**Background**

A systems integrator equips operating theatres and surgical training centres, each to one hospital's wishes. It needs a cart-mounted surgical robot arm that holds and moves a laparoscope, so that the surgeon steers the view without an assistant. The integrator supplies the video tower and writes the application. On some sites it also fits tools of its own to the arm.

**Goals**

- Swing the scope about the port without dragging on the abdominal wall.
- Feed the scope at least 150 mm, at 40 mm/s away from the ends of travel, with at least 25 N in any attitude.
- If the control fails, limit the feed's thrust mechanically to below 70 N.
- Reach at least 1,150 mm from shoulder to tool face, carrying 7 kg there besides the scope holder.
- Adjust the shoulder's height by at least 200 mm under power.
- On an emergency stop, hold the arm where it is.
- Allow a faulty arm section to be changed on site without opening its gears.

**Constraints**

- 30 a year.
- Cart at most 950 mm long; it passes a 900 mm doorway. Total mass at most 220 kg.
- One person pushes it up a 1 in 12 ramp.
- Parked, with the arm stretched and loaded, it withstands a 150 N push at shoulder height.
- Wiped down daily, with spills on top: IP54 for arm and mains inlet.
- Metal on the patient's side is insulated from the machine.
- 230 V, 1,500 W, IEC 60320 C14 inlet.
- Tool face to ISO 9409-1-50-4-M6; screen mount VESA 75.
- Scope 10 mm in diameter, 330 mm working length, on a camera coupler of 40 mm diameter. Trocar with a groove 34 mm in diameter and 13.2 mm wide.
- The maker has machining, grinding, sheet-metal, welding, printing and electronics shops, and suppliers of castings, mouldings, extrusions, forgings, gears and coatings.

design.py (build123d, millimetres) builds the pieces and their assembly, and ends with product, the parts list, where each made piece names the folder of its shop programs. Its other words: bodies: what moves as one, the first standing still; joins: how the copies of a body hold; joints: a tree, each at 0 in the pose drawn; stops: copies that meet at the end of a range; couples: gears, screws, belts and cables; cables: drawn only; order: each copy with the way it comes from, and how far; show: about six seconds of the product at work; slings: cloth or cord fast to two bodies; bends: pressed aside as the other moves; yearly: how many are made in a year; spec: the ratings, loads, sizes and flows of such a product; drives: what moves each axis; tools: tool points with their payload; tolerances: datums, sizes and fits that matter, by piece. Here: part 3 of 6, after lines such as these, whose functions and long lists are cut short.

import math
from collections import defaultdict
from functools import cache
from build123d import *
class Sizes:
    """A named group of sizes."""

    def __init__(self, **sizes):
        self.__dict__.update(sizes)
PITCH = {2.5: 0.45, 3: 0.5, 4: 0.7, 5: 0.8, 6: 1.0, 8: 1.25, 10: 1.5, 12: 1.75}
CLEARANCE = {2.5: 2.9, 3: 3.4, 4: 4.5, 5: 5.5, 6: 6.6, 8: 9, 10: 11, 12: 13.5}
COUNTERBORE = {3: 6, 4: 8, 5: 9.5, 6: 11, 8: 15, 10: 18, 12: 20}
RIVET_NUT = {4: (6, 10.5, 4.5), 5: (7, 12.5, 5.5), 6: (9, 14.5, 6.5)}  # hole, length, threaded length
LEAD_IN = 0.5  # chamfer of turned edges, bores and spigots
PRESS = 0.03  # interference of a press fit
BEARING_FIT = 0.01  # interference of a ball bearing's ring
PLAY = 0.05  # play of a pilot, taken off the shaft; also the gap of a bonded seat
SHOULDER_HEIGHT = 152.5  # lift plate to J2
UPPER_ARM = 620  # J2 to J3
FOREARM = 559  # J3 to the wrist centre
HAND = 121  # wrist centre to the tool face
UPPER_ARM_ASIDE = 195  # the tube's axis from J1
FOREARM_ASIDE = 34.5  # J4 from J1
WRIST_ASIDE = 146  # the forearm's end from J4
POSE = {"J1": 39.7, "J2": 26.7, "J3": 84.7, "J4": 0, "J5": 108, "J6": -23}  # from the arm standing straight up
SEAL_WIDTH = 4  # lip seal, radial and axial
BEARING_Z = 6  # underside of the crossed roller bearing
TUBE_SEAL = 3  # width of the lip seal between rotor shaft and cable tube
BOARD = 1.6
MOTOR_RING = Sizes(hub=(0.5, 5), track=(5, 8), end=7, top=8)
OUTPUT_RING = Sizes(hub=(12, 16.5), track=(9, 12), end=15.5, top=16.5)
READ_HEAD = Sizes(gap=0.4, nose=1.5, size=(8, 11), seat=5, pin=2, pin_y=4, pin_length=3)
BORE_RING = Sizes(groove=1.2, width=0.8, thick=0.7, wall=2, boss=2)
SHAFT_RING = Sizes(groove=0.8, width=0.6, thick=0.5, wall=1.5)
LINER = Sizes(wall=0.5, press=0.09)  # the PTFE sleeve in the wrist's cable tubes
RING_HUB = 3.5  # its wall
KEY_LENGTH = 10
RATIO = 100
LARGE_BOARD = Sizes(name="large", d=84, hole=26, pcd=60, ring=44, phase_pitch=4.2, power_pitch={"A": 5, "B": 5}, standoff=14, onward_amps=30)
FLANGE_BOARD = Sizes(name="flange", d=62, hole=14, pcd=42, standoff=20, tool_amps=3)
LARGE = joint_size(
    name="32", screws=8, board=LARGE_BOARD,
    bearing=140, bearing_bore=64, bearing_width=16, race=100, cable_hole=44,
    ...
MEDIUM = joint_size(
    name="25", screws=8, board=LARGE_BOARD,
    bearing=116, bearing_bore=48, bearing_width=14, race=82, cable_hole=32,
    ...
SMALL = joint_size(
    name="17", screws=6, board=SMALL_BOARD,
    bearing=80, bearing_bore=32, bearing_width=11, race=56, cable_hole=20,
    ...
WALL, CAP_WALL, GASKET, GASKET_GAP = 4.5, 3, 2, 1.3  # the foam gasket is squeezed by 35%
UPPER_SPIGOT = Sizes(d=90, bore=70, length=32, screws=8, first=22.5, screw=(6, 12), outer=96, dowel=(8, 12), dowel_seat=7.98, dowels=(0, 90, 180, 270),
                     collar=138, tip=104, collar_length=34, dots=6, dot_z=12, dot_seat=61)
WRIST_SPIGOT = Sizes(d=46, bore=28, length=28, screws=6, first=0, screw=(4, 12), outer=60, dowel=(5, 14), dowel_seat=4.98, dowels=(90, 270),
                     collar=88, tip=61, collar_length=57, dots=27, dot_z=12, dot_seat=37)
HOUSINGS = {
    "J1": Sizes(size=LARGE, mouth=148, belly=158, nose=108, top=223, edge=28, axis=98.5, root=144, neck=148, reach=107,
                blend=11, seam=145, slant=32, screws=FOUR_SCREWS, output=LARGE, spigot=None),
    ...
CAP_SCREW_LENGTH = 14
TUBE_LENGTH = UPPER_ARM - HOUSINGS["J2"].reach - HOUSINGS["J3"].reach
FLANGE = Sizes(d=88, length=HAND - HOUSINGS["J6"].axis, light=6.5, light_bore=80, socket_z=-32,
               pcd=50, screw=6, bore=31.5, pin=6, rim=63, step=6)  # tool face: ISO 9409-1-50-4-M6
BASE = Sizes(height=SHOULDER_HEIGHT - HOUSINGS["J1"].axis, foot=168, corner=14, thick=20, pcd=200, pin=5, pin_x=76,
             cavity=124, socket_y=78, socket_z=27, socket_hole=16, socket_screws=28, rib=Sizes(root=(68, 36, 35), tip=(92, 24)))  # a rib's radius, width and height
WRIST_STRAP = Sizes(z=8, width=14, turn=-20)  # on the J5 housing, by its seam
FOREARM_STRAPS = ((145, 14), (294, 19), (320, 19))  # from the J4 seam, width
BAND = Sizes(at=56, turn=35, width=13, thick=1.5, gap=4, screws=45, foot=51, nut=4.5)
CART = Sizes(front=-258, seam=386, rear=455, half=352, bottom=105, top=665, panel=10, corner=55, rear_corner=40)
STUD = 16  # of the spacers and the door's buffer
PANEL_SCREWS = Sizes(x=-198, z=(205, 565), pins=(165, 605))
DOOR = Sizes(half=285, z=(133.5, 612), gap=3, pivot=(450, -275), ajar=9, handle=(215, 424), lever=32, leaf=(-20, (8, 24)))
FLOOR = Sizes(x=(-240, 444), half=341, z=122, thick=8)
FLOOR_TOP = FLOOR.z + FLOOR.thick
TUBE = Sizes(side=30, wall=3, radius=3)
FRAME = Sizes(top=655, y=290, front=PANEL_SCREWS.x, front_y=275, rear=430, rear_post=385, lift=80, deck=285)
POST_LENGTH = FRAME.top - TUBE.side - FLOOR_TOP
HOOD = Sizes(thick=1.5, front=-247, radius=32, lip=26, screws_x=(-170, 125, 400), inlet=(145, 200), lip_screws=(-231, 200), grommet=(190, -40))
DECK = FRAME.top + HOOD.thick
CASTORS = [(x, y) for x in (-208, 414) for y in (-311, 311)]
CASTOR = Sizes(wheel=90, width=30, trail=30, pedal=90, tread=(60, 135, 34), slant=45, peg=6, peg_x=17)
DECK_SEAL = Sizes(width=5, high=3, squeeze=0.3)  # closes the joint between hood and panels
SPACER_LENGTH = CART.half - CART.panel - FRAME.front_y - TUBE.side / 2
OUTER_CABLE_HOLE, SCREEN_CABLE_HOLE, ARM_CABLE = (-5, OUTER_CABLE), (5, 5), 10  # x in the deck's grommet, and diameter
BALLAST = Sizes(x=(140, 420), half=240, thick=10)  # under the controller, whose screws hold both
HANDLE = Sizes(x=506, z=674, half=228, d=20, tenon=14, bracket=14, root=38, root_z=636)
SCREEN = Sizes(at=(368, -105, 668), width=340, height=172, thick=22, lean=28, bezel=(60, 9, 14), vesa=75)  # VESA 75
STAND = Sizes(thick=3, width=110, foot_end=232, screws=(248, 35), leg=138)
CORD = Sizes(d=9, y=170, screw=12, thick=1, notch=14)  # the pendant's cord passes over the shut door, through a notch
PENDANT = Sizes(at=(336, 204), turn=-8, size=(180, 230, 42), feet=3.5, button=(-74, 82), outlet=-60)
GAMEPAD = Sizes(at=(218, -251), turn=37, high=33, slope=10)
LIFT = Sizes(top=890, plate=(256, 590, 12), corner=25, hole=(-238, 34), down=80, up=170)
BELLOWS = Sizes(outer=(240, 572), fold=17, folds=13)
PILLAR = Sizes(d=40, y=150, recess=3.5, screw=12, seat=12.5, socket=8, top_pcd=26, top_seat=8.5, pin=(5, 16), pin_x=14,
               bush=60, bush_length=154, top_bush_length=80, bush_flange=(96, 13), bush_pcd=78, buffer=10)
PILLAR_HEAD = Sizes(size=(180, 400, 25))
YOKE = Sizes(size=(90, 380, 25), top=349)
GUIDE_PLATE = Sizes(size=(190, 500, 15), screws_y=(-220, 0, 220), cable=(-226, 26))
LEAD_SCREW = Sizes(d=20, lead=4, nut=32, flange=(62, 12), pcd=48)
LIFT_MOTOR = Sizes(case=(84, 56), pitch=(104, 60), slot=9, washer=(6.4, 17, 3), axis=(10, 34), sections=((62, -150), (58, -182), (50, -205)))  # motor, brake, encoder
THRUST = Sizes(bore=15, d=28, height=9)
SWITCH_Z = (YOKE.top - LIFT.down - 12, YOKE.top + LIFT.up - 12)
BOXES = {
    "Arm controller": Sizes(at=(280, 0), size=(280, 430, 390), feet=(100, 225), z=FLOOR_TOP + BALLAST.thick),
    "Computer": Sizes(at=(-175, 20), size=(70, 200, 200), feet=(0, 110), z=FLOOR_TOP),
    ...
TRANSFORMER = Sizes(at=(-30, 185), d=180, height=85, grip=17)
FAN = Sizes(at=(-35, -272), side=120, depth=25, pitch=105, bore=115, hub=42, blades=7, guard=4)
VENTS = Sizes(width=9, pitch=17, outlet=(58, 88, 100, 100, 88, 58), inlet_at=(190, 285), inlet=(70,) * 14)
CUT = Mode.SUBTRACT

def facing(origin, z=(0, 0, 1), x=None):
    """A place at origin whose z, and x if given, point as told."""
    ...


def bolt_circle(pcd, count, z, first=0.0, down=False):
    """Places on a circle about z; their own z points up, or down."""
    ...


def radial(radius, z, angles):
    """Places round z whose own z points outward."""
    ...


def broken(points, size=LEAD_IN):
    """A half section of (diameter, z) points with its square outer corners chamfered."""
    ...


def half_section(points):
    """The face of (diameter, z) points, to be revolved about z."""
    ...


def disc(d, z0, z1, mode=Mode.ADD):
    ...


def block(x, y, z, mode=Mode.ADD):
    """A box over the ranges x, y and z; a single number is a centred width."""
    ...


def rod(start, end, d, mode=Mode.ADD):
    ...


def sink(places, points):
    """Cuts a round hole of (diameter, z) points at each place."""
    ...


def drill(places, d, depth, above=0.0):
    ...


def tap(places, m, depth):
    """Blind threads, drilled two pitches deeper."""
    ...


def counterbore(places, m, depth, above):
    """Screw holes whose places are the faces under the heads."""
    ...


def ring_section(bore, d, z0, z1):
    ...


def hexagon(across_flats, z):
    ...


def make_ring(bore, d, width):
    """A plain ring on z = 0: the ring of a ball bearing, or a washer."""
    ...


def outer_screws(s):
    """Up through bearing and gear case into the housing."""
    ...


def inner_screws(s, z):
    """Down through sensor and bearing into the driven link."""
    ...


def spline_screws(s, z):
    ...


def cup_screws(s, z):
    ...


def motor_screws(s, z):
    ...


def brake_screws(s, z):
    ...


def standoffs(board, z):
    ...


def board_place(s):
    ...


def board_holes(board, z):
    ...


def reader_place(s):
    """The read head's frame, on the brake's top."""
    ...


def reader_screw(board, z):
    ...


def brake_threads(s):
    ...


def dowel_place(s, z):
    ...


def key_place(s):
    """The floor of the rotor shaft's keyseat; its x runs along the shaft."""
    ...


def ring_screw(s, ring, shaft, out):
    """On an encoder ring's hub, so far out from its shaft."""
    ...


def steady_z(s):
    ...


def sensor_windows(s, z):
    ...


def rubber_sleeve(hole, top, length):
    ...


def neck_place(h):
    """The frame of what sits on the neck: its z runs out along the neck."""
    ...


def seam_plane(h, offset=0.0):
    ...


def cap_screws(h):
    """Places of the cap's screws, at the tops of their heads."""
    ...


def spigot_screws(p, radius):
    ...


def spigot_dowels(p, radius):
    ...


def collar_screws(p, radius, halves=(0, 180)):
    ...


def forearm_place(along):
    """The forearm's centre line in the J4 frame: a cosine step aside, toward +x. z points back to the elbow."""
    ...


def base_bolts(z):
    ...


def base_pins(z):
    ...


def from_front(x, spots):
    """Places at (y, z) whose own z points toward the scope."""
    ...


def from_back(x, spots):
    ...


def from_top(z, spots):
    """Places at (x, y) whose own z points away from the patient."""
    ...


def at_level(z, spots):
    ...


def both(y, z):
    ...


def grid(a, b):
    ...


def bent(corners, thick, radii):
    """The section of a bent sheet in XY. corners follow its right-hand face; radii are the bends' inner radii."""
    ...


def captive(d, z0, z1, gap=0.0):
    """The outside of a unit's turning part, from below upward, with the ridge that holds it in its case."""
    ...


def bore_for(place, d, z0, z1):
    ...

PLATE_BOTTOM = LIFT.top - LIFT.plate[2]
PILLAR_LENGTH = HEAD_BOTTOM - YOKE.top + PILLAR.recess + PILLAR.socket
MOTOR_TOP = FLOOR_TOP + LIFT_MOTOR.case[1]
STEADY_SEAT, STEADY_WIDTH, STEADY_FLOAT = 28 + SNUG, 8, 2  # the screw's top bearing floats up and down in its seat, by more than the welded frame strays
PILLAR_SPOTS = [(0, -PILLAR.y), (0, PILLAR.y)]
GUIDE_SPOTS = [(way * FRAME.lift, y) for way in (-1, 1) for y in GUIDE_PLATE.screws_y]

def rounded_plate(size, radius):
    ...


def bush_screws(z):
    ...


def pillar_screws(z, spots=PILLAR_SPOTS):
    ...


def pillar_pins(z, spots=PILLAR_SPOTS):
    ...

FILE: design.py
@cache
def make_pillar_head():
    thick = PILLAR_HEAD.size[2]
    with BuildPart() as head:
        rounded_plate(PILLAR_HEAD.size, 15)
        drill(from_top(0, PILLAR_SPOTS), PILLAR.d, PILLAR.socket)
        counterbore(pillar_screws(thick - PILLAR.top_seat), 8, thick, above=PILLAR.top_seat)
        drill(base_bolts(thick), 8, thick)
        drill(base_pins(thick), BASE.pin, 10)
        drill([Pos(0, 0, thick)], 100, thick)
    return head.part


@cache
def make_yoke():
    thick = YOKE.size[2]
    with BuildPart() as yoke:
        rounded_plate(YOKE.size, 15)
        drill(at_level(thick, PILLAR_SPOTS), PILLAR.d, PILLAR.recess)
        drill(pillar_pins(thick - PILLAR.recess), PILLAR.pin[0], PILLAR.pin[1] / 2)
        counterbore(from_top(PILLAR.seat, PILLAR_SPOTS), PILLAR.screw, thick, above=PILLAR.seat)
        drill([Pos(0, 0, thick)], LEAD_SCREW.nut, thick)
        drill(bolt_circle(LEAD_SCREW.pcd, 4, thick, 45), 6, thick)
    return yoke.part


@cache
def make_guide_plate():
    thick, seat = GUIDE_PLATE.size[2], STEADY_WIDTH + 2 * STEADY_FLOAT
    with BuildPart() as plate:
        rounded_plate(GUIDE_PLATE.size, 10)
        drill(at_level(thick, PILLAR_SPOTS), PILLAR.bush, thick)
        drill(bush_screws(thick), 8, thick)
        drill(at_level(thick, GUIDE_SPOTS), CLEARANCE[6], thick)
        sink([Pos()], [(STEADY_SEAT, 0), (STEADY_SEAT, seat), (24, seat), (24, thick)])
        drill([Pos(0, GUIDE_PLATE.cable[0], thick)], GUIDE_PLATE.cable[1], thick)
    return plate.part


def make_lift_cable_sleeve():
    return rubber_sleeve(GUIDE_PLATE.cable[1], 0, GUIDE_PLATE.size[2])


@cache
def make_pillar():
    with BuildPart() as pillar:
        revolve(half_section(broken(ring_section(0, PILLAR.d - 0.02, 0, PILLAR_LENGTH), 1)), Axis.Z)
        drill([Rot(180, 0, 0)], PILLAR.screw, 25)
        drill([at * Rot(180, 0, 0) for at in pillar_pins(0, [(0, 0)])], PILLAR.pin[0] + 0.1, PILLAR.pin[1] / 2 + 1)
        drill(pillar_screws(PILLAR_LENGTH, [(0, 0)]), 8, 20)
    return pillar.part


@cache
def make_ball_bush(length):
    """Its flange sits on z = 0."""
    flange, high = PILLAR.bush_flange
    low, bore = high - length, PILLAR.d + 0.06
    with BuildPart() as bush:
        revolve(half_section([(bore, low), (PILLAR.bush - PLAY, low), (PILLAR.bush - PLAY, 0), (flange, 0), (flange, high), (bore, high)]), Axis.Z)
        drill(bolt_circle(PILLAR.bush_pcd, 4, high, 45), CLEARANCE[8], high)
    return bush.part


def make_pillar_buffer():
    return make_ring(PILLAR.d - 1, PILLAR.bush - 2, PILLAR.buffer)


@cache
def make_buffer(d, length, m, stud):
    """A rubber buffer with a stud."""
    with BuildPart() as buffer:
        revolve(half_section([(0, -stud), (m, -stud), (m, 0), (d, 0), (d, length - 2), (d - 4, length), (0, length)]), Axis.Z)
    return buffer.part


def make_door_buffer():
    return make_buffer(25, CART.rear - CART.panel - FRAME.rear_post - TUBE.side / 2, 6, STUD)


@cache
def make_lead_screw():
    """Its trapezoidal thread is drawn plain"""
    shoulder, seat, journal, top = MOTOR_TOP + THRUST.height, THRUST.bore + BEARING_FIT, 12 + BEARING_FIT, FRAME.top + STEADY_FLOAT
    with BuildPart() as screw:
        revolve(half_section([(0, FLOOR_TOP + 8), (THRUST.bore - PLAY, FLOOR_TOP + 8), (THRUST.bore - PLAY, MOTOR_TOP), (seat, MOTOR_TOP + 1), (seat, shoulder),
                              (LEAD_SCREW.d, shoulder), (LEAD_SCREW.d, top - 2), (15, top), (journal, top), (journal, top + 10), (0, top + 10)]), Axis.Z)
        block((5.5, 10), 20, (FLOOR_TOP, MOTOR_TOP - 2), CUT)  # the flat by which it is driven
    return screw.part


@cache
def make_lead_nut():
    """Its flange bears under z = 0; the safety nut follows below it."""
    n, (flange, thick) = LEAD_SCREW, LEAD_SCREW.flange
    with BuildPart() as nut:
        revolve(half_section([(n.d + 0.2, -thick - 20), (n.nut, -thick - 20), (n.nut, -thick - 2), (n.nut - 5, -thick - 2), (n.nut - 5, -thick), (flange, -thick), (flange, 0),
                              (n.nut - PLAY, 0), (n.nut - PLAY, 28), (n.d + 0.2, 28)]), Axis.Z)
        drill(bolt_circle(n.pcd, 4, 0, 45), CLEARANCE[6], thick)
    return nut.part


@cache
def make_lift_motor():
    """Its feet have wide holes, so that it finds its place under the screw before they are tightened."""
    (side, high), (x, z) = LIFT_MOTOR.case, LIFT_MOTOR.axis
    with BuildPart() as motor:
        block(side, side, (0, high))
        fillet(motor.edges().filter_by(Axis.Z), 14)
        block(LIFT_MOTOR.pitch[0] + 20, LIFT_MOTOR.pitch[1] + 20, (0, 8))
        for d, end in LIFT_MOTOR.sections:
            rod((x, -30, z), (x, end, z), d)
        bore_for(Pos(), 22, 4, high - 1)
        disc(18, high - 1, high, CUT)
        drill(at_level(8, grid(*LIFT_MOTOR.pitch)), LIFT_MOTOR.slot, 8)
    return motor.part

@cache
def make_lift_motor_hub():
    high = LIFT_MOTOR.case[1]
    with BuildPart() as hub:
        revolve(half_section([(0, 4.2), *captive(22, 4.2, high - 1.2), (0, high - 1.2)]), Axis.Z)
        with BuildSketch(Plane.XY.offset(7)):
            Circle(THRUST.bore / 2)
            with Locations((10.5, 0)):
                Rectangle(10, 20, mode=CUT)
        extrude(amount=high, mode=CUT)
        disc(THRUST.bore, high - 2.5, high, CUT)
    return hub.part


def make_thrust_washer(turning):
    return make_ring(THRUST.bore + (not turning), THRUST.d, THRUST.height / 2)


@cache
def make_end_switch():
    """M12 x 1 barrel; its face is z = 0, its cable leaves at -z."""
    with BuildPart() as switch:
        revolve(half_section([(0, -62), (9, -62), (9, -55), (12, -55), (12, 0), (0, 0)]), Axis.Z)
    return switch.part


def fold_outline(inset, z):
    return Pos(0, 0, z) * Wire.make_rect(BELLOWS.outer[0] - 2 * inset, BELLOWS.outer[1] - 2 * inset)


@cache
def make_bellows():
    high, frame, cloth = PLATE_BOTTOM - DECK, 2, 1.8
    count = 2 * BELLOWS.folds
    levels = [(BELLOWS.fold * (k % 2 == 0), frame + (high - 2 * frame) * k / count) for k in range(count + 1)]
    outside = [(BELLOWS.fold - 9, 0), (BELLOWS.fold - 9, frame - 0.5), *levels, (BELLOWS.fold - 9, high - frame + 0.5), (BELLOWS.fold - 9, high)]
    inside = [(BELLOWS.fold + cloth, -1), *((inset + cloth, z) for inset, z in levels), (BELLOWS.fold + cloth, high + 1)]
    with BuildPart() as bellows:
        add(Solid.make_loft([fold_outline(*row) for row in outside], ruled=True))
        add(Solid.make_loft([fold_outline(*row) for row in inside], ruled=True), mode=CUT)
    return bellows.part


# ================================================================ cart
def box_feet(box, z=0.0):
    return at_level(z, sorted({(x * box.feet[0], y * box.feet[1]) for x in (-1, 1) for y in (-1, 1)}))


def feet_on_floor(box, z):
    return [Pos(*box.at) * at for at in box_feet(box, z)]


LEAF_SPOTS = [(DOOR.pivot[0] + DOOR.leaf[0], DOOR.pivot[1] + y) for y in DOOR.leaf[1]]
LIP_SPOTS = [(HOOD.lip_screws[0], way * HOOD.lip_screws[1]) for way in (-1, 1)]
DECK_SPOTS = [(x, way * FRAME.y) for x in HOOD.screws_x for way in (-1, 1)]
STAND_SPOTS = [(STAND.screws[0], SCREEN.at[1] + way * STAND.screws[1]) for way in (-1, 1)]
JAMB_SPOTS = both(DOOR.half + DOOR.gap + 12, FLOOR.z + FLOOR.thick / 2)
HANDLE_SPOTS = both(HANDLE.half + HANDLE.bracket / 2, HANDLE.root_z)
PIN_SPOTS = [(way * (CART.half - CART.panel / 2), z) for way in (-1, 1) for z in PANEL_SCREWS.pins]
REAR_INSIDE = CART.rear_corner - CART.panel
CROSS_LENGTH = 2 * FRAME.y - TUBE.side
LONG_LENGTH = FRAME.rear - FRAME.front + TUBE.side
RAIL_Z = FRAME.top - TUBE.side / 2
RAIL_START = FRAME.front - TUBE.side / 2


def fan_screws(z):
    return at_level(z, grid(FAN.pitch, FAN.pitch))


def castor_head(x, y):
    return Pos(x, y) * Rot(0, 0, math.copysign(CASTOR.slant, y) if x < 0 else 0)


@cache
def make_floor_plate():
    with BuildPart() as floor:
        block(FLOOR.x, 2 * FLOOR.half, (FLOOR.z, FLOOR_TOP))
        fillet(floor.edges().filter_by(Axis.Z).group_by(Axis.X)[-1], REAR_INSIDE)
        for y, _ in JAMB_SPOTS:
            block((FLOOR.x[1], CART.rear - CART.panel), (y - 8, y + 8), (FLOOR.z, FLOOR_TOP))  # pads for the rear panel
        with BuildSketch(Plane.XY.offset(FLOOR.z)):
            for (x, y), lengths in ((FAN.at, VENTS.outlet), (VENTS.inlet_at, VENTS.inlet)):
                for k, length in enumerate(lengths):
                    with Locations((x + (k - (len(lengths) - 1) / 2) * VENTS.pitch, y)):
                        SlotOverall(length, VENTS.width, rotation=90)
        extrude(amount=FLOOR.thick, mode=CUT)
        drill(at_level(FLOOR_TOP, CASTORS), CLEARANCE[12], FLOOR.thick)
        drill([castor_head(x, y) * Pos(-CASTOR.peg_x, 0, FLOOR_TOP) for x, y in CASTORS if x < 0], CASTOR.peg + 0.2, FLOOR.thick)
        threads = {4: at_level(FLOOR_TOP, LEAF_SPOTS) + [Pos(*FAN.at) * at for at in fan_screws(FLOOR_TOP)],
                   6: at_level(FLOOR_TOP, grid(*LIFT_MOTOR.pitch)), 8: at_level(FLOOR_TOP, [TRANSFORMER.at]),
                   5: at_level(FLOOR_TOP, LIP_SPOTS + [EARTH_STUD]) + [at for box in BOXES.values() for at in feet_on_floor(box, FLOOR_TOP)]}
        for m, places in threads.items():
            drill(places, m, FLOOR.thick)
        tap(from_front(CART.rear - CART.panel, JAMB_SPOTS), 4, 8)
    return floor.part


EARTH_STUD = (-150, 200)


@cache
def make_ballast():
    with BuildPart() as ballast:
        block(BALLAST.x, 2 * BALLAST.half, (0, BALLAST.thick))
        fillet(ballast.edges().filter_by(Axis.Z), 10)
        drill(feet_on_floor(BOXES["Arm controller"], BALLAST.thick), CLEARANCE[6], BALLAST.thick)
    return ballast.part


def on_tube(angle, z, offset=0.0):
    """A place on a tube's face, which looks toward angle about z."""
    return radial(TUBE.side / 2, z, [angle])[0] * Pos(0, offset)


# Each tube's rivet nuts: the thread and the place. The +x face of all rails looks up.
TUBE_NUTS = {
    "Post": [(6, on_tube(0, z - FLOOR_TOP)) for z in PANEL_SCREWS.z],
    "Side rail": [(5, on_tube(0, x - RAIL_START)) for x in HOOD.screws_x],
    "Lift rail": [(6, on_tube(0, CROSS_LENGTH / 2 + y)) for y in GUIDE_PLATE.screws_y],
    "Rear rail": [(4, on_tube(180, CROSS_LENGTH / 2 + y)) for y in (*(y for _, y in LEAF_SPOTS), CORD.y + CORD.screw)],
}


def frame_tube(length, nuts=(), holes=()):
    """Square tube along z. holes: (diameter, place)."""
    with BuildPart() as tube:
        with BuildSketch():
            RectangleRounded(TUBE.side, TUBE.side, TUBE.radius)
            Rectangle(TUBE.side - 2 * TUBE.wall, TUBE.side - 2 * TUBE.wall, mode=CUT)
        extrude(amount=length)
        for m, place in nuts:
            d = RIVET_NUT[m][0]
            sink([place], [(d + 2 * LEAD_IN, 0), (d, -LEAD_IN), (d, -TUBE.wall)])
        for d, place in holes:
            drill([place], d, TUBE.wall)
    return tube.part


@cache
def make_post():
    return frame_tube(POST_LENGTH, TUBE_NUTS["Post"])


@cache
def make_switch_post():
    return frame_tube(POST_LENGTH, holes=[(12, on_tube(angle, z - FLOOR_TOP)) for z in SWITCH_Z for angle in (0, 180)])


@cache
def make_side_rail():
    return frame_tube(LONG_LENGTH, TUBE_NUTS["Side rail"])


@cache
def make_cross_rail():
    return frame_tube(CROSS_LENGTH)


@cache
def make_lift_rail():
    return frame_tube(CROSS_LENGTH, TUBE_NUTS["Lift rail"])


@cache
def make_rear_rail():
    """The handle's screws pass its inner wall and bear on the outer one."""
    walls = ((CLEARANCE[6], 90, 1), (COUNTERBORE[6], 270, -1))
    holes = [(d, on_tube(angle, CROSS_LENGTH / 2 + y, way * (RAIL_Z - z))) for y, z in HANDLE_SPOTS for d, angle, way in walls]
    return frame_tube(CROSS_LENGTH, TUBE_NUTS["Rear rail"], holes)


@cache
def make_tube_plug():
    bore = TUBE.side - 2 * TUBE.wall
    with BuildPart() as plug:
        block(TUBE.side, TUBE.side, (0, 4))
        fillet(plug.edges().filter_by(Axis.Z), TUBE.radius)
        block(bore - 2, bore - 2, (-13, 0))
        for z in (-4, -8, -12):
            block(bore + PRESS, bore + PRESS, (z, z + 1))  # ribs, drawn as they sit when bent back
        block(bore - 6, bore - 6, (-13, 0), CUT)
    return plug.part


@cache
def make_cord_clip():
    """Lies on z = 0 with its screw on z; the cord runs along y."""
    r = CORD.d / 2 + CORD.thick
    with BuildPart() as clip:
        block((-CORD.screw, 6), 12, (0, 2 * CORD.thick))
        rod((-CORD.screw, -6, r), (-CORD.screw, 6, r), 2 * r)
        rod((-CORD.screw, -6, r), (-CORD.screw, 6, r), CORD.d, CUT)
        drill([Pos(0, 0, 2 * CORD.thick)], CLEARANCE[4], 2 * CORD.thick)
    return clip.part


def inlet_place():
    return facing((HOOD.front, *HOOD.inlet), (-1, 0, 0), (0, 1, 0))


INLET_HOLE = (27.5, 47.5)  # snap-in IEC 60320 C14 inlet
INLET_SEAL = Sizes(free=1, fitted=0.8)
# What is spilt on the deck runs down the front. The cowl leads it past inlet and plug: its roof is a gutter that empties to both sides.
# From the inlet's middle, y up and z out of the hood; roof: its height at the hood, in the gutter and at the lip
COWL = Sizes(flange=(88, 96), rise=8, wall=3, inside=52, reach=60, roof=(54, 40, 50), low=-36, window=(44, 62), screws=(73, 76))
COWL_AT = facing((HOOD.front, *HOOD.inlet), (-1, 0, 0), (0, -1, 0))
LIFT_OPENING = (GUIDE_PLATE.size[0] + 4, GUIDE_PLATE.size[1] + 4)
GROMMET = 30
HOOD_CORNERS = [(FLOOR.x[1], DECK), (HOOD.front, DECK), (HOOD.front, FLOOR_TOP), (HOOD.front + HOOD.lip, FLOOR_TOP)]
HOOD_RADII = (HOOD.radius - HOOD.thick, HOOD.thick)
REAR_PANEL_CORNERS = [(CART.seam, -CART.half), (CART.rear, -CART.half), (CART.rear, CART.half), (CART.seam, CART.half)]


def cowl_screws(z):
    return [Pos(x, y + COWL.rise, z) for x, y in grid(*COWL.screws)]


@cache
def make_inlet_cowl():
    c = COWL
    (back, gutter, lip), half = c.roof, c.inside / 2
    top = [(back, c.wall), (gutter, c.reach - 8), (gutter, c.reach - c.wall), (lip, c.reach - c.wall), (lip, c.reach), (gutter - c.wall, c.reach)]
    with BuildPart() as cowl:
        with BuildSketch():
            with Locations((0, c.rise)):
                RectangleRounded(*c.flange, 6)
            RectangleRounded(*c.window, 4, mode=CUT)
        extrude(amount=c.wall)
        with BuildSketch(Plane.YZ):
            Polygon(*top, (c.low + 20, c.reach), (c.low, c.reach - 20), (c.low, c.wall), align=None)
        extrude(amount=half + c.wall, both=True)
        with BuildSketch(Plane.YZ):
            Polygon((back - c.wall, c.wall), (gutter - c.wall, c.reach - 8), (gutter - c.wall, c.reach), (c.low, c.reach), (c.low, c.wall), align=None)
        extrude(amount=half, both=True, mode=CUT)
        drill(cowl_screws(c.wall), CLEARANCE[5], c.wall)
    return cowl.part


@cache
def make_hood():
    """Deck and front in one sheet."""
    h = HOOD
    section = bent(HOOD_CORNERS, h.thick, HOOD_RADII)
    with BuildPart() as hood:
        extrude(Plane.XZ.offset(-FLOOR.half) * section, 2 * FLOOR.half, dir=(0, -1, 0))
        fillet(hood.edges().filter_by(Axis.Z).group_by(Axis.X)[-1], REAR_INSIDE)
        block(*LIFT_OPENING, (FRAME.top, DECK), CUT)
        drill(at_level(DECK, DECK_SPOTS + STAND_SPOTS) + at_level(FLOOR_TOP + h.thick, LIP_SPOTS), CLEARANCE[5], h.thick)
        drill(at_level(DECK, [h.grommet]), GROMMET, h.thick)
        drill([COWL_AT * at for at in cowl_screws(0)], CLEARANCE[5], h.thick)
        with Locations(inlet_place()):
            block(*INLET_HOLE, (-h.thick, 0), CUT)
    return hood.part


@cache
def make_grommet():
    """Split, and closed but for two holes that grip their cables."""
    t = HOOD.thick
    with BuildPart() as grommet:
        revolve(half_section([(0, -t - 2), (GROMMET - 1, -t - 2), (GROMMET + 1.2, -t), (GROMMET, -t), (GROMMET, 0), (GROMMET + 7, 0), (GROMMET + 4, 2.5), (0, 2.5)]), Axis.Z)
        for x, d in (OUTER_CABLE_HOLE, SCREEN_CABLE_HOLE):
            drill([Pos(x, 0, 2.5)], d, t + 4.5)
    return grommet.part


@cache
def make_plate_grommet():
    """Split; its floor closes the lift plate's hole round the arm's cable."""
    d, thick = LIFT.hole[1] + 1, LIFT.plate[2]
    with BuildPart() as grommet:
        revolve(half_section([(ARM_CABLE, -thick), (d - 1.5, -thick), (d, 1 - thick), (d, 0), (d + 2, 0), (d + 2, 1), (d - 6, 1), (d - 6, 2 - thick), (ARM_CABLE, 2 - thick)]), Axis.Z)
    return grommet.part


@cache
def make_deck_seal():
    """One strip, stuck along the hood's edge from the floor up the front and round the deck; the panels press against it."""
    s, corner = DECK_SEAL, FLOOR.x[1] - REAR_INSIDE
    half, rear = CART.half - CART.panel + s.squeeze, CART.rear - CART.panel + s.squeeze
    side = bent([(corner, DECK + s.high), (HOOD.front - s.high, DECK + s.high), (HOOD.front - s.high, CART.bottom + CART.corner)], s.high, (HOOD.radius,))
    with BuildPart() as seal:
        for y in (half, s.width - half):
            extrude(Plane.XZ.offset(-y) * side, s.width, dir=(0, -1, 0))
        with BuildSketch(Plane.XY.offset(DECK)):
            with Locations((corner, 0)):
                radius = rear - corner
                RectangleRounded(2 * radius + 0.02, 2 * half, radius)
                RectangleRounded(2 * (radius - s.width) + 0.02, 2 * (half - s.width), radius - s.width, mode=CUT)
                Rectangle(2 * radius, 2 * half, align=(Align.MAX, Align.CENTER), mode=CUT)
        extrude(amount=s.high)
    return seal.part


@cache
def make_mains_inlet():
    (width, high), back = INLET_HOLE, INLET_SEAL.fitted
    with BuildPart() as inlet:
        block(width + 3.5, high + 4, (back, back + 2.5))
        block(width - 0.2, high - 0.2, (-34, back))
        block(10, high + 1, (-HOOD.thick - 3, -HOOD.thick))  # barbs
        block(24, (-21, -1), (-14, back + 2.5), CUT)
        block(18, (8, 20), (back + 2.5, back + 5))  # mains switch, under its clear boot
    return inlet.part


@cache
def make_inlet_seal():
    width, high = INLET_HOLE
    with BuildPart() as seal:
        block(width + 3.5, high + 4, (0, INLET_SEAL.free))
        block(width - 0.2, high - 0.2, (0, INLET_SEAL.free), CUT)
    return seal.part


@cache
def make_side_panel():
    """Flat on z = 0; its y is the height above the floor."""
    with BuildPart() as panel:
        block((CART.front, CART.seam - 1), (CART.bottom, CART.top), (0, CART.panel))
        fillet(panel.edges().filter_by(Axis.Z).group_by(Axis.X)[0], CART.corner)
        drill(at_level(CART.panel, [(PANEL_SCREWS.x, z) for z in PANEL_SCREWS.z]), CLEARANCE[8], CART.panel)
        drill(from_front(CART.seam - 1, [(z, CART.panel / 2) for z in PANEL_SCREWS.pins]), 4.1, 13)
    return panel.part


@cache
def make_rear_panel():
    """Wraps the two rear corners and frames the door."""
    c = CART
    section = bent(REAR_PANEL_CORNERS, c.panel, (REAR_INSIDE, REAR_INSIDE))
    with BuildPart() as panel:
        extrude(Pos(0, 0, c.bottom) * section, c.top - c.bottom, dir=(0, 0, 1))
        block((c.rear - c.panel, c.rear), 2 * (DOOR.half + DOOR.gap), (FLOOR_TOP, DOOR.z[1] + DOOR.gap + 1), CUT)
        block((c.rear - c.panel, c.rear), (CORD.y - CORD.notch / 2, CORD.y + CORD.notch / 2), (DOOR.z[1], FRAME.top - TUBE.side + 1), CUT)
        drill(from_front(c.rear, HANDLE_SPOTS), CLEARANCE[6], c.panel)
        drill(from_front(c.rear, JAMB_SPOTS), CLEARANCE[4], c.panel)
        drill(from_back(c.seam, PIN_SPOTS), 4.2, 12)
    return panel.part


@cache
def make_panel_spacer():
    length = SPACER_LENGTH
    with BuildPart() as spacer:
        extrude(hexagon(17, 0), length, dir=(0, 0, 1))
        disc(6, -STUD, 0)
        disc(8, length - 18, length, CUT)
    return spacer.part


@cache
def make_panel_screw():
    with BuildPart() as screw:
        revolve(half_section([(0, -22), (8, -22), (8, 0), (26, 0), (26, 2), (22, 5), (0, 5)]), Axis.Z)
        block(2.5, 14, (2, 5), CUT)
    return screw.part


HANDLE_Y = DOOR.handle[0] - DOOR.pivot[1]  # in the door's frame, whose z is the pivot
HANDLE_SCREW = -105


def swing_handle_place():
    """On the door's outer face, in the door's frame; y points up."""
    return facing((CART.panel / 2, HANDLE_Y, DOOR.handle[1]), (1, 0, 0), (0, 1, 0))


def door_ends():
    return [Pos(0, 0, DOOR.z[0]) * Rot(180, 0, 0), Pos(0, 0, DOOR.z[1])]


@cache
def make_door():
    with BuildPart() as door:
        block(CART.panel, (-DOOR.half - DOOR.pivot[1], DOOR.half - DOOR.pivot[1]), DOOR.z)
        drill([swing_handle_place()], 22, CART.panel)
        drill([swing_handle_place() * Pos(0, HANDLE_SCREW)], CLEARANCE[4], CART.panel)
        drill(door_ends(), 7, 14)
    return door.part


def leaf_screws(way):
    return [facing((DOOR.leaf[0], y, 3 * way), (0, 0, way)) for y in DOOR.leaf[1]]


def pivot_leaf(way, crank):
    """Screwed to z = 0, with its pin on z, pointing up (way = 1) or down."""
    with BuildPart() as leaf:
        block((-34, -6), (-6, 31), (0, 3 * way))
        block((-12, -6), 12, (0, (crank + 3) * way))
        block((-6, 5), 12, (crank * way, (crank + 3) * way))
        rod((0, 0, (crank + 3) * way), (0, 0, (crank + 15) * way), 5)
        drill(leaf_screws(way), CLEARANCE[4], 3)
    return leaf.part


@cache
def make_lower_pivot():
    return pivot_leaf(1, 0)


@cache
def make_upper_pivot():
    return pivot_leaf(-1, FRAME.top - TUBE.side - DOOR.z[1] - 3.5)


@cache
def make_pivot_bush():
    with BuildPart() as bush:
        revolve(half_section([(5.1, -12), (7.04, -12), (7.04, 0), (9.5, 0), (9.5, 0.5), (5.1, 0.5)]), Axis.Z)
    return bush.part


@cache
def make_handle_plate():
    with BuildPart() as plate:
        with BuildSketch():
            with Locations((0, -54)):
                RectangleRounded(28, 146, 8)
        extrude(amount=10)
        block(16, (-122, -14), (3, 10), CUT)  # where the lever folds in
        rod((0, HANDLE_SCREW, 0), (0, HANDLE_SCREW, 7), 9)
        disc(21.8, -CART.panel - 0.5, 0)
        disc(12.1, -CART.panel - 0.5, 10, CUT)
        drill([Pos(0, HANDLE_SCREW) * Rot(180, 0, 0)], 4, 6.5)
    return plate.part


@cache
def make_handle_lever():
    """Swung out of its plate; the square on its spindle drives the tongue."""
    low = -CART.panel - 1
    with BuildPart() as lever:
        disc(22, 10, 24)
        disc(12, low, 10)
        block(8, 8, (low - 2.8, low))
        with Locations(Pos(0, 0, 19) * Rot(-DOOR.lever, 0, 0)):
            block(14, (-118, 0), 8)
            block(10, (-106, -88), (-11, 0))  # lock barrel
        drill([Pos(0, 0, low - 2.8) * Rot(180, 0, 0)], 5, 10)
    return lever.part


@cache
def make_handle_tongue():
    """Points at the jamb while the lever hangs down."""
    with BuildPart() as cam:
        with BuildSketch(Plane.XY.offset(-CART.panel - 4)):
            SlotCenterPoint((38, 0), (0, 0), 20)
            Rectangle(8.05, 8.05, mode=CUT)
        extrude(amount=3)
    return cam.part


@cache
def make_handle_bracket():
    """Its foot is x = 0; y points up."""
    eye, r = (HANDLE.x - CART.rear, HANDLE.z - HANDLE.root_z), HANDLE.d / 2 + 1
    with BuildPart() as bracket:
        with BuildSketch():
            with BuildLine():
                low = JernArc(Vector(eye) + Vector(r, 0).rotate(Axis.Z, -42), Vector(0, 1).rotate(Axis.Z, -42), r, 162)
                Polyline(low @ 1, (0, HANDLE.root / 2), (0, -HANDLE.root / 2), low @ 0)
            make_face()
        extrude(amount=HANDLE.bracket, dir=(0, 0, 1))
        drill([Pos(*eye, HANDLE.bracket)], HANDLE.tenon, HANDLE.bracket)
        tap(from_back(0, [(0, HANDLE.bracket / 2)]), 6, 14)
    return bracket.part


def handle_bar_section():
    length, tenon = 2 * HANDLE.half, HANDLE.tenon + PRESS
    return broken([(0, -HANDLE.bracket), (tenon, -HANDLE.bracket), (tenon, 0), (HANDLE.d, 0), (HANDLE.d, length), (tenon, length),
                   (tenon, length + HANDLE.bracket), (0, length + HANDLE.bracket)])


@cache
def make_handle_bar():
    with BuildPart() as bar:
        revolve(half_section(handle_bar_section()), Axis.Z)
    return bar.part


SCREEN_PLACE = facing(SCREEN.at, (math.cos(math.radians(SCREEN.lean)), 0, math.sin(math.radians(SCREEN.lean))), (0, 1, 0))


def vesa_screws(z):
    return [Pos(x, SCREEN.height / 2 + y, z) * Rot(180, 0, 0) for x, y in grid(SCREEN.vesa, SCREEN.vesa)]


def display(gap):
    left, right, rim = (size + gap for size in SCREEN.bezel)
    return (left - SCREEN.width / 2, SCREEN.width / 2 - right), (rim, SCREEN.height - rim)


@cache
def make_screen_case():
    with BuildPart() as case:
        block(SCREEN.width, (0, SCREEN.height), (-SCREEN.thick, 0))
        fillet(case.edges().filter_by(Axis.Z), 7)
        block(*display(0), (-1.5, 0), CUT)
        drill(vesa_screws(-SCREEN.thick), 4, 8)
        drill([facing((way * SCREEN.width / 2, SCREEN.height / 2, -SCREEN.thick / 2), (way, 0, 0)) for way in (-1, 1)], 6.5, 1.5)  # the case's sunk screws
    return case.part


@cache
def make_screen_glass():
    with BuildPart() as glass:
        block(*display(1.2), (-1.5, -0.3))
    return glass.part


def stand_corners():
    """The stand's outer face in x and z: the foot's end, the corner on the deck, the top of the leg."""
    back, up = (SCREEN_PLACE * Pos(0, 0, -SCREEN.thick)).position, SCREEN_PLACE.y_axis.direction
    corner = back - up * ((back.Z - DECK) / up.Z)
    top = corner + up * STAND.leg
    return [(STAND.foot_end, DECK), (corner.X, DECK), (top.X, top.Z)]


@cache
def make_screen_stand():
    section = bent(stand_corners(), STAND.thick, (STAND.thick,))
    with BuildPart() as stand:
        extrude(Plane.XZ.offset(-SCREEN.at[1] - STAND.width / 2) * section, STAND.width, dir=(0, -1, 0))
        drill(at_level(DECK + STAND.thick, STAND_SPOTS), CLEARANCE[5], STAND.thick)
        drill([SCREEN_PLACE * at for at in vesa_screws(-SCREEN.thick - STAND.thick)], CLEARANCE[4], STAND.thick + 0.1, above=0.1)
    return stand.part


@cache
def make_pendant():
    """The arm's teach pendant, lying on its four feet."""
    p, (x, y, top) = PENDANT, PENDANT.size
    with BuildPart() as pendant:
        block(x, y, (p.feet, top))
        fillet(pendant.edges().filter_by(Axis.Z), 18)
        fillet(pendant.edges().filter_by(Plane.XY), 5)
        with GridLocations(x - 90, y - 110, 2, 2):
            disc(16, 0, p.feet)
        block((-x / 2 + 34, x / 2 - 12), y - 24, (top - 1.5, top), CUT)
        with Locations(p.button):
            disc(24, top - 5, top + 26)
        rod((p.outlet, -y / 2 + 5, 18), (p.outlet, -y / 2 - 12, 18), 15)
    return pendant.part


@cache
def make_pendant_glass():
    x, y, top = PENDANT.size
    with BuildPart() as glass:
        block((-x / 2 + 35.2, x / 2 - 13.2), y - 26.4, (top - 1.5, top - 0.3))
    return glass.part


GAMEPAD_FACE = Pos(0, 0, GAMEPAD.high) * Rot(GAMEPAD.slope, 0, 0)


@cache
def make_gamepad():
    half = [(58, 50), (74, 20), (78, -52), (46, -62), (27, -12)]
    with BuildPart() as shell:
        with BuildSketch() as outline:
            Polygon(*half[::-1], *((-x, y) for x, y in half), align=None)
            fillet(outline.vertices(), 13)
        extrude(amount=2 * GAMEPAD.high)
        split(bisect_by=Plane(GAMEPAD_FACE), keep=Keep.BOTTOM)
        fillet(shell.faces().filter_by(Plane(GAMEPAD_FACE))[0].edges(), 7)
        fillet(shell.edges().group_by(Axis.Z)[0], 5)
    return shell.part


@cache
def make_gamepad_cross():
    with BuildPart() as cross:
        block(28, 9, (0, 4))
        block(9, 28, (0, 4))
    return cross.part


@cache
def make_gamepad_button():
    with BuildPart() as button:
        disc(9, 0, 2.5)
    return button.part


@cache
def make_electric_box(name):
    box = BOXES[name]
    with BuildPart() as case:
        block(*box.size[:2], (0, box.size[2]))
        block(box.size[0], 2 * box.feet[1] + 14, (0, 3))
        drill(box_feet(box, 3), CLEARANCE[5], 3)
    return case.part


@cache
def make_transformer():
    t = TRANSFORMER
    with BuildPart() as core:
        disc(t.d, 0, t.height)
        fillet(core.edges().filter_by(GeomType.CIRCLE), 20)
        counterbore([Pos(0, 0, t.grip)], 8, t.grip, above=t.height)
    return core.part


@cache
def make_fan_frame():
    f = FAN
    with BuildPart() as frame:
        rounded_plate((f.side, f.side, f.depth), 6)
        disc(f.bore, 0, f.depth, CUT)
        disc(f.hub, 0, 3.4)
        block(f.bore + 2, 4.4, (0, 3.4))
        block(4.4, f.bore + 2, (0, 3.4))
        revolve(half_section([(0, 3.4), *captive(8, 3.4, f.depth - 5), (0, f.depth - 5)]), Axis.Z)
        drill(fan_screws(f.depth), 4.3, f.depth)
    return frame.part


@cache
def make_fan_rotor():
    f = FAN
    with BuildPart() as rotor:
        disc(f.hub, 3.8, f.depth - 0.5)
        with Locations(*(at * Rot(45, 0, 0) for at in bolt_circle(0, f.blades, (f.depth + 3.3) / 2))):
            block((f.hub / 2 - 4, f.bore / 2 - 2.5), 24, 1.2)
        bore_for(Pos(), 8, 3.4, f.depth - 4.9)
    return rotor.part


@cache
def make_fan_guard():
    f = FAN
    with BuildPart() as guard:
        rounded_plate((f.side, f.side, f.guard), 6)
        for d in range(f.bore, f.hub - 10, -16):
            revolve(half_section(ring_section(d - 12, d, 0, f.guard)), Axis.Z, mode=CUT)
        block(f.side, 3, (0, f.guard))
        block(3, f.side, (0, f.guard))
        drill(fan_screws(f.guard), CLEARANCE[4], f.guard)
    return guard.part


@cache
def make_castor_stem(front):
    """The castors stand on z = 0 and swivel about z."""
    z = FLOOR.z
    with BuildPart() as stem:
        revolve(half_section([(0, z - 26), *captive(18, z - 26, z - 6), (44, z - 6), (44, z), (12, z), (12, z + 25), (0, z + 25)]), Axis.Z)
        if front:
            start, end, width = CASTOR.tread
            rod((-CASTOR.peg_x, 0, z), (-CASTOR.peg_x, 0, z + 5), CASTOR.peg)
            with BuildSketch(Plane.XZ):  # brake pedal
                Polygon((-12, z - 1.5), (-40, z - 1.5), (-start, z - 18), (-end, z - 18), (-end, z - 22), (-start + 2, z - 22), (-38, z - 5.5), (-12, z - 5.5), align=None)
            extrude(amount=width / 2, both=True)
    return stem.part


@cache
def make_castor_fork(front):
    c, z = CASTOR, FLOOR.z - 6.1
    with BuildPart() as fork:
        with BuildSketch(Plane.XZ):
            Polygon((-22, z - 14), (c.trail - 12, c.wheel / 2 - 6), (c.trail + 12, c.wheel / 2 - 6), (c.trail + 14, z - 22), (22, z - 14), align=None)
        extrude(amount=c.width / 2 + 5, both=True)
        block((-40, 80), c.width + 2, (0, c.wheel + 3), CUT)
        disc(48, z - 21, z)
        if not front:
            block((c.trail, c.pedal), 26, (c.wheel + 3, c.wheel + 8))  # brake pedal
        rod((c.trail, -c.width / 2 - 6, c.wheel / 2), (c.trail, c.width / 2 + 6, c.wheel / 2), 8)
        bore_for(Pos(), 18, FLOOR.z - 26.1, FLOOR.z - 5.9)
    return fork.part


def make_castor_wheel():
    return make_ring(8.1, CASTOR.wheel - 16, CASTOR.width + 1)


@cache
def make_castor_tyre():
    with BuildPart() as tyre:
        revolve(half_section(broken(ring_section(CASTOR.wheel - 16, CASTOR.wheel, 0.5, CASTOR.width + 0.5), 3)), Axis.Z)
    return tyre.part


SHOULDER = Pos(0, 0, LIFT.top + SHOULDER_HEIGHT) * Rot(0, 0, POSE["J1"])
UPPER = SHOULDER * Rot(0, -POSE["J2"], 0)
ELBOW = UPPER * Pos(0, -FOREARM_ASIDE, UPPER_ARM) * Rot(0, -POSE["J3"], 0)
FORE = ELBOW * Rot(0, 0, POSE["J4"])
WRIST = FORE * Pos(0, 0, FOREARM) * Rot(0, -POSE["J5"], 0)
TOOL = WRIST * Pos(0, 0, HAND) * Rot(0, 0, POSE["J6"])
ASIDE, ALONG, BACK = (0, -1, 0), (0, 0, 1), (0, 0, -1)
# Each joint's frame on the side of its housing, and on the side of its output
HOUSING_AT = {
    "J1": SHOULDER * facing((0, 0, -HOUSINGS["J1"].axis), ALONG, ASIDE),
    "J2": UPPER * facing((0, HOUSINGS["J2"].axis - UPPER_ARM_ASIDE, 0), ASIDE, ALONG),
    "J3": UPPER * facing((0, HOUSINGS["J3"].axis - UPPER_ARM_ASIDE, UPPER_ARM), ASIDE, BACK),
    "J4": ELBOW * facing((0, 0, HOUSINGS["J4"].axis), BACK, ASIDE),
    "J5": FORE * facing((0, HOUSINGS["J5"].axis - WRIST_ASIDE, FOREARM), ASIDE, BACK),
    "J6": WRIST * facing((0, 0, HOUSINGS["J6"].axis), BACK, ASIDE),
}
NECK_AT = {joint: at * neck_place(HOUSINGS[joint]) for joint, at in HOUSING_AT.items()}
BASE_AT = Pos(0, 0, LIFT.top)
OUTPUT_AT = {
    "J1": BASE_AT * Pos(0, 0, BASE.height), "J2": NECK_AT["J1"], "J3": NECK_AT["J4"],
    "J4": FORE * facing((0, 0, HOUSINGS["J4"].axis), BACK, ASIDE), "J5": NECK_AT["J6"],
    "J6": TOOL * Pos(0, 0, -FLANGE.length) * Rot(180, 0, 0),
}
LINKS = {"J1": ("shoulder", "lift"), "J2": ("upper arm", "shoulder"), "J3": ("upper arm", "elbow"),
         "J4": ("elbow", "forearm"), "J5": ("forearm", "wrist"), "J6": ("wrist", "tool")}  # the bodies of housing and output
FLANGE_BOARD_AT = HOUSING_AT["J6"] * board_place(SMALL) * Pos(0, 0, BOARD + FLANGE_BOARD.standoff)
DOOR_AT = Pos(*DOOR.pivot) * Rot(0, 0, -DOOR.ajar)
LATCH_AT = DOOR_AT * swing_handle_place()
WORLD = Pos()

# ================================================================ the list of pieces, and their order of assembly
# Every screw in the arm, the slide and the lift is set with thread locker; those of the caps and the deck, and the inlet's cowl, are bedded in sealant.
PIECES, PLACES, BODIES, JOINS, GROUPS = {}, defaultdict(list), defaultdict(list, cart=[]), [], []
ALUMINIUM, CASTING, STEEL, ALLOY = "aluminium 6061-T6", "aluminium A356", "mild steel S235", "alloy steel 42CrMo4"
LAMINATE = "FR4"  # glass-epoxy
WHITE, SILVER, BLACK, GREY = "#f1efe8 paint", "#b9bab8 satin aluminium", "black plastic", "#55565a plastic"


def xyz(vector):
    return [round(v, 4) for v in Vector(vector)]


def point(place, *spot):
    return xyz((place * Pos(*spot)).position) if spot else xyz(place.position)


def direction(place, way=ALONG):
    return [round(v, 6) for v in ((place * Pos(*way)).position - place.position).normalized()]


def made(name, material, finish):
    PIECES[name] = {"folder": name.lower().replace(" ", "_"), "material": material, "finish": finish}
    return name


def bought(name, sold_as, material=None, finish=None, grams=None, threads=(), **more):
    entry = {"bought": sold_as, "material": material, "finish": finish, "grams": grams, "threads": list(threads), **more}
    PIECES[name] = {key: value for key, value in entry.items() if value}
    return name


def threaded(places, m, depth, male=False, pitch=None, start=0.0):
    return [{"male": male, "d": m, "pitch": pitch or PITCH[m], "from": point(at, 0, 0, -start), "to": point(at, 0, 0, -depth)} for at in places]


def cap_screw(m, length):
    return bought(f"Screw M{m}x{length}", f"ISO4762 M{m}x{length}")


def button_screw(m, length):
    return bought(f"Button screw M{m}x{length}", f"ISO7380 M{m}x{length}")


def dowel(d, length):
    return bought(f"Dowel {d}x{length}", f"ISO2338 {d}x{length}")


def set_screw(length):
    return bought(f"Set screw M3x{length}", f"ISO4026 M3x{length}")


def standoff(name, length):
    return bought(name, f"hexagon standoff M3 x {length}, male and female", "brass", "brass", length / 4,
                  threaded([WORLD], 3, 5, male=True) + threaded([Pos(0, 0, length)], 3, 8))


def copy(name, body, place=WORLD):
    """Places one copy of a piece on a body, and gives its name."""
    PLACES[name].append(place)
    BODIES[body].append(f"{name}-{len(PLACES[name])}")
    return BODIES[body][-1]


def put(names, place=WORLD, way=ALONG, travel=60):
    return {"put": [names] if isinstance(names, str) else list(names), "from": direction(place, way), "travel": travel}


def first(name):
    return {"put": [name]}


def fit(name, body, places, frame=WORLD, travel=None):
    """Steps that put copies in along their own z: one step for each direction."""
    ways = defaultdict(list)
    for at in places:
        ways[tuple(direction(frame * at))].append(copy(name, body, frame * at))
    length = travel or float(name.rpartition("x")[2]) + 8
    return [{"put": names, "from": list(way), "travel": length} for way, names in ways.items()]


def reached(name, places, rise, aside):
    """Steps for copies on the cart that come in level from their own side of it, and then go down."""
    return [{"put": [copy(name, "cart", at) for at in places if at.position.Y * way > 0], "path": [[0, 0, rise], [0, way * aside, 0]]} for way in (-1, 1)]


def group(name, steps):
    GROUPS.append({"group": name, "steps": steps})
    return "@" + name


def join(how, a, *others):
    JOINS.extend([a, b, how] for b in others)


THIN_BEARINGS = {"6806": ("30 x 42 x 7", 9, 17), "6805": ("25 x 37 x 7", None, None), "6803": ("17 x 26 x 5", None, None),
                 "6702": ("15 x 21 x 4", 1.2, 2.3), "6700": ("10 x 15 x 4", 0.6, 1.2)}  # size, and the rings' grams


def ball_bearing(name, inner_body, outer_body, place):
    size, *grams = THIN_BEARINGS.get(name, (None, None, None))
    play = ", C3" if name in (LARGE.ball_name, MEDIUM.ball_name, SMALL.ball_name) else ""  # the tight fits of a rotor's bearing take up normal clearance
    sold_as = (f"thin section bearing {size}, radial{play}", "bearing steel", "bright steel") if size else (f"BEARING {name}{play}",)
    return [copy(bought(f"Bearing {name} {ring} ring", *sold_as, grams=mass), body, place)
            for ring, body, mass in zip(("inner", "outer"), (inner_body, outer_body), grams)]


DRIVES, COUPLES = [], []

def joint_module(joint):
    """Places a joint's pieces, and gives the steps that build it on the link that it drives."""
    h, (fixed, out), rotor = HOUSINGS[joint], LINKS[joint], f"{joint} rotor"
    s, at, on, n = h.size, HOUSING_AT[joint], OUTPUT_AT[joint], h.size.name
    top, g = h.top + 10, h.size.grams
    bearing = f"bolted crossed roller bearing {s.bearing_bore} x {s.bearing} x {s.bearing_width}"
    gear = f"strain wave reducer, hollow cup component set {n}, {RATIO} to 1, high torque"
    motor = f"frameless torque motor {s.stator} x {s.stack}, 48 V, {s.motor_torque} N m, wound for {SPEEDS[joint] * RATIO // 6} rpm"
    brake = f"spring-applied hollow brake {s.brake_torque} N m, 24 V, {s.brake} x {s.brake_height}"
    ring_grams = lambda a, b: round((b * b - a * a) * s.bearing_width * 0.0056)

    housing = copy(made(f"{joint} housing", CASTING, WHITE), fixed, at)
    case = copy(made(f"Gear case {n}", ALUMINIUM, "aluminium"), fixed, at)
    outer = copy(bought(f"Output bearing {n} outer ring", bearing, "bearing steel", "bright steel", ring_grams(s.race, s.bearing)), fixed, at)
    inner = copy(bought(f"Output bearing {n} inner ring", bearing, "bearing steel", "bright steel", ring_grams(s.bearing_bore, s.race)), out, on)
    lip = copy(bought(f"Lip seal {n}", f"lip seal {s.spigot} x {s.bearing} x {SEAL_WIDTH}", "rubber NBR", "black rubber", round(s.bearing / 20)), fixed, at)
    head = group(f"{joint} head", [first(housing), put(case, at, BACK, 70), put([outer, inner], at, BACK, 30),
                                   *fit(cap_screw(*s.outer_screw), fixed, outer_screws(s), at), put(lip, at, BACK, 10)])
    join("press", housing, lip, case, outer)

    sensor = copy(made(f"Torque sensor {n}", ALLOY, "bright steel"), out, on)
    tube = copy(made(f"Cable tube {n}", ALUMINIUM, "aluminium"), out, on)
    gauges = copy(bought(f"Strain gauges {n}", f"foil strain gauge bridge with amplifier, 3.3 V, for a {s.sensor} mm sensor", "polyimide", "#c98a2b plastic", 2), out, on)
    potting = bought(f"Window filling {n}", "two-part fluorosilicone potting rubber, grease-proof, Shore A 20", "silicone", "#8a3b30 rubber", round(s.rim * s.slot * s.boss / 550, 1))
    fillings = [copy(potting, out, on * place) for place in sensor_windows(s, s.hub_z)]
    sensing = group(f"{joint} sensor", [first(sensor), {"put": fillings, "in_place": "poured"}, put(gauges, at, BACK, 10), put(tube, at, BACK, s.board_z)])
    join("glue", sensor, tube, gauges, *fillings)

    cup = copy(bought(f"Flexspline {n}", gear, "alloy steel", "bright steel", g.cup), out, on)
    spline = copy(bought(f"Circular spline {n}", gear, "cast iron", "grey steel", g.spline), fixed, at)
    wave = copy(bought(f"Wave generator {n}", gear, "bearing steel", "bright steel", g.wave), rotor, at)
    cover = copy(made(f"Gear cover {n}", ALUMINIUM, "aluminium"), fixed, at)
    seal = copy(bought(f"Shaft seal {n}", f"shaft seal {s.shaft} x {s.seal} x {s.seal_width}", "rubber FKM", "black rubber", 2), fixed, at)
    shaft = copy(made(f"Rotor shaft {n}", ALLOY, "bright steel"), rotor, at)
    magnets = copy(bought(f"Motor rotor {n}", motor, "steel and magnets", "nickel", g.rotor), rotor, at)
    front, rear = (ball_bearing(s.ball_name, rotor, fixed, at * Pos(0, 0, z)) for z in (s.front_z, s.ceiling_z))
    steady = ball_bearing(s.steady_name, out, rotor, at * Pos(0, 0, steady_z(s)))
    inner_seal = copy(bought(f"Tube seal {n}", f"shaft seal {s.tube} x {s.tube_seal} x {TUBE_SEAL}", "rubber FKM", "black rubber", 0.6), rotor, at)
    key = copy(bought(f"Key {s.key[0]}x{KEY_LENGTH}", f"parallel key DIN 6885 A {s.key[0]} x {s.key[0]} x {KEY_LENGTH}", "steel C45", "bright steel",
                      round(0.07 * s.key[0] ** 2, 1)), rotor, at * key_place(s))
    keepers = [{"put": [copy(bought(f"{side} ring {n}", f"spiral retaining ring for a {d} mm {side.lower()}, {ring.thick} thick", "spring steel", "blackened steel",
                                    round(d * ring.wall * ring.thick / 40, 1), flexible=True), body, at * Pos(0, 0, z))], "in_place": "wound"}
               for side, d, ring, body, z in (("Bore", s.ball, BORE_RING, fixed, s.motor_z), ("Shaft", s.shaft, SHAFT_RING, rotor, s.front_z - SHAFT_RING.thick))]
    spindle = group(f"{joint} spindle", [first(cover), put(front, at, ALONG, 15), keepers[0], put(shaft, at, ALONG, 45), keepers[1], put(seal, at, BACK, 30),
                                         put(magnets, at, ALONG, 70),
                                         put(rear, at, ALONG, 45), put(wave, at, BACK, 20), put(inner_seal, at, BACK, 10), put(steady, at, ALONG, 10),
                                         put(key, at, (1, 0, 0), 10)])
    join("press", shaft, wave, front[0], rear[0], steady[1], inner_seal)
    join("press", cover, seal, front[1])  # the rear bearing floats against the wave spring
    join("glue", magnets, shaft)

    shell = copy(made(f"Motor case {n}", ALUMINIUM, "aluminium"), fixed, at)
    stack = copy(bought(f"Stator stack {n}", motor, "electrical steel", "dark grey steel", g.stack), fixed, at)
    windings = copy(bought(f"Stator windings {n}", motor, "copper", "copper", g.windings), fixed, at)
    spring = copy(bought(f"Wave spring {n}", f"wave spring washer for a {s.ball} mm bearing seat", "spring steel", "blackened steel", 1), fixed, at)
    stator = group(f"{joint} stator", [first(shell), put(spring, at, BACK, 50), put([stack, windings], at, BACK, 35)])
    join("glue", stack, shell)

    coil = copy(bought(f"Brake body {n}", brake, STEEL, "zinc steel", g.brake, threaded(brake_threads(s), 3, 6.5)), fixed, at)
    lining = copy(bought(f"Brake disc {n}", brake, "steel hub with linings", "black linings", g.disc), rotor, at)
    encoders = []
    for name, ring, bore, body, code in (("Motor", MOTOR_RING, s.shaft, rotor, "incremental"), ("Output", OUTPUT_RING, s.tube, out, "absolute 20 bit")):
        grams = round(0.006 * (3 * s.board.ring ** 2 + 4.5 * (bore + 2 * RING_HUB) ** 2 - 7.5 * bore ** 2))
        encoder = bought(f"{name} encoder ring {n}", f"magnetic encoder ring {s.board.ring} on a set-screw hub, bore {bore}, {code}", STEEL, "blackened steel", grams,
                         threaded(ring_screw(s, ring, bore, RING_HUB), 3, RING_HUB))
        encoders += [put(copy(encoder, body, at), at, ALONG, 40), *fit(set_screw(3), body, ring_screw(s, ring, bore, 3), at, travel=8)]
    board = copy(made(f"Drive board {s.board.name}", "FR4", "green"), fixed, at * board_place(s))
    reader = copy(bought(f"Read head {s.board.name}", f"dual magnetic encoder read head for {s.board.ring} mm rings, 3.3 V, with locating pins and lead", "aluminium",
                         "black paint", 3), fixed, at * reader_place(s))
    encoders += [put(reader, at, ALONG, 30), *fit(cap_screw(3, 10), fixed, [reader_place(s) * reader_screw(s.board, READ_HEAD.seat)], at)]
    if s is SMALL:
        liner = copy(bought("Tube liner", f"PTFE sleeve {s.tube_bore} x {LINER.wall}, one end flared", "PTFE", "white plastic", 3), out, on)
        join("press", tube, liner)
        encoders.append(put(liner, at, ALONG, s.board_z))
    # On J6 the flange board's standoffs take the place of the screws
    board_screw = standoff("Flange standoff", FLANGE_BOARD.standoff) if joint == "J6" else cap_screw(3, 6)
    post = standoff("Standoff" if s.board is LARGE_BOARD else "Long standoff", s.board.standoff)
    pins = fit(dowel(*s.dowel), out, dowel_place(s, BEARING_Z - 8), on, travel=12)
    if joint != "J6":  # the tool flange's bore is smooth, and has no edge to line
        sleeve = bought(f"Cable sleeve {n}", f"flanged rubber cable sleeve for a {s.cable_hole} mm hole", "rubber", "black rubber", round(s.cable_hole / 8))
        pins += fit(sleeve, out, [WORLD], on, travel=25)
    join("press", DRIVEN[joint], *(step["put"][0] for step in pins))

    DRIVES.append({"joint": joint, "by": [stack, magnets], "rated": s.rated, "peak": s.peak, "speed": SPEEDS[joint], "brake": True})
    COUPLES.append({"follows": rotor, "drive": joint, "ratio": ROTOR_SENSE[joint] * RATIO, "between": [wave, cup], "unit": True})
    return [
        *pins, put(head, at, ALONG, 30), put(sensing, at, ALONG, top), *fit(cap_screw(*s.inner_screw), out, inner_screws(s, s.sensor_z + s.rim), on),
        put(cup, at, ALONG, top), *fit(cap_screw(*s.cup_screw), out, cup_screws(s, s.cup_z + s.boss_height), on),
        put(spline, at, ALONG, top), put(spindle, at, ALONG, top),
        *fit(cap_screw(*s.spline_screw), fixed, spline_screws(s, s.motor_z - s.spline_screw[0] - 0.5), at),
        put(stator, at, ALONG, top), *fit(cap_screw(3, s.motor_screw), fixed, motor_screws(s, s.motor_z + s.motor_grip), at, travel=65),
        put([coil, lining], at, ALONG, 70), *fit(cap_screw(3, s.brake_screw), fixed, brake_screws(s, s.encoder_z), at),
        *encoders, *fit(post, fixed, standoffs(s.board, s.encoder_z), at, travel=20),
        put(board, at, ALONG, 50), *fit(board_screw, fixed, standoffs(s.board, s.board_z + BOARD), at, travel=14)]


def closing(joint):
    """Gasket and cap, which go on when all links are joined and the harness is plugged in."""
    h, at, body = HOUSINGS[joint], HOUSING_AT[joint], LINKS[joint][0]
    screw = bought("Cover screw", f"countersunk thread-forming screw 3 x {CAP_SCREW_LENGTH} for plastics", "steel", "blackened steel", 0.6,
                   threaded([WORLD], 3, CAP_SCREW_LENGTH, male=True, pitch=-1.3, start=1.3))
    gasket = copy(made(f"{joint} gasket", "foam", "#6d6d6d rubber"), body, at * seam_plane(h, -GASKET_GAP / 2).location)
    join("glue", gasket, f"{joint} housing-1")  # closed-cell EPDM with an adhesive back
    cap, under_cap = copy(made(f"{joint} cap", "PA12", WHITE), body, at), []
    if joint == "J6":
        under_cap = [put(copy(made("Flange board", "FR4", "green"), body, FLANGE_BOARD_AT), at, ALONG, 40),
                     *fit(cap_screw(3, 6), body, board_holes(FLANGE_BOARD, BOARD), FLANGE_BOARD_AT)]
        keypad = copy(bought("Keypad", "membrane keypad, four keys on a resistor ladder, 3.3 V", "PET", "#e4e2dc plastic", 2), body, at * Pos(0, 0, h.top))
        join("glue", keypad, cap)
        cap = group("cap with keypad", [first(cap), put(keypad, at, travel=15)])
    return [*under_cap, put(gasket, at, ALONG, 130), put(cap, at, ALONG, 130), *fit(screw, body, cap_screws(h), at, travel=20)]


DRIVEN = {"J1": "Base-1", "J2": "J1 housing-1", "J3": "J4 housing-1", "J4": "Forearm-1", "J5": "J6 housing-1", "J6": "Tool flange-1"}
SPEEDS = {"J1": 120, "J2": 120, "J3": 180, "J4": 225, "J5": 225, "J6": 225}
ROTOR_SENSE = {"J1": 1, "J2": 1, "J3": -1, "J4": 1, "J5": -1, "J6": 1}  # the cup turns against the rotor


def spigot_joint(joint, name):
    """The dowels and screws of a link on a housing's spigot, and the collar that hides them."""
    p, at, body = HOUSINGS[joint].spigot, NECK_AT[joint], LINKS[joint][0]
    steps = fit(dowel(*p.dowel), body, spigot_dowels(p, p.outer / 2 - p.dowel[1]), at)
    join("press", f"{joint} housing-1", *(step["put"][0] for step in steps))
    steps += fit(button_screw(*p.screw), body, spigot_screws(p, p.outer / 2), at)
    for half in (0, 180):
        steps.append(put(copy(made(name, "PA12", WHITE), body, at * Rot(0, 0, half)), at * Rot(0, 0, half), (0, 1, 0), 80))
    return steps + fit(cap_screw(3, 20 if p is WRIST_SPIGOT else 25), body, collar_screws(p, p.dot_seat), at)


def wrap(name, body, place, link):
    tape = copy(bought(name, "hook-and-loop cable strap", "webbing", "#4a4a4c fabric", 6), body, place)
    join("tie", tape, link)  # it closes on itself by hook and loop
    return {"put": [tape], "in_place": "wound"}


UPPER_STRAPS = [NECK_AT["J2"] * Pos(0, 0, z) * Rot(0, 0, turn) for z, turn in
                ((UPPER_SPIGOT.collar_length + 10, -6), (TUBE_LENGTH - UPPER_SPIGOT.collar_length - 10, 10))]
FOREARM_STRAP_AT = [OUTPUT_AT["J4"] * forearm_place(along) * Rot(0, 0, turn) for (along, _), turn in zip(FOREARM_STRAPS, (110, 134, 126))]
WRIST_STRAP_AT = HOUSING_AT["J5"] * Pos(0, 0, WRIST_STRAP.z) * Rot(0, 0, WRIST_STRAP.turn)
BAND_AT = OUTPUT_AT["J4"] * Rot(0, 0, BAND.turn)
STOP_BOX_AT = BAND_AT * Pos(0, BAND.foot, -BAND.at)
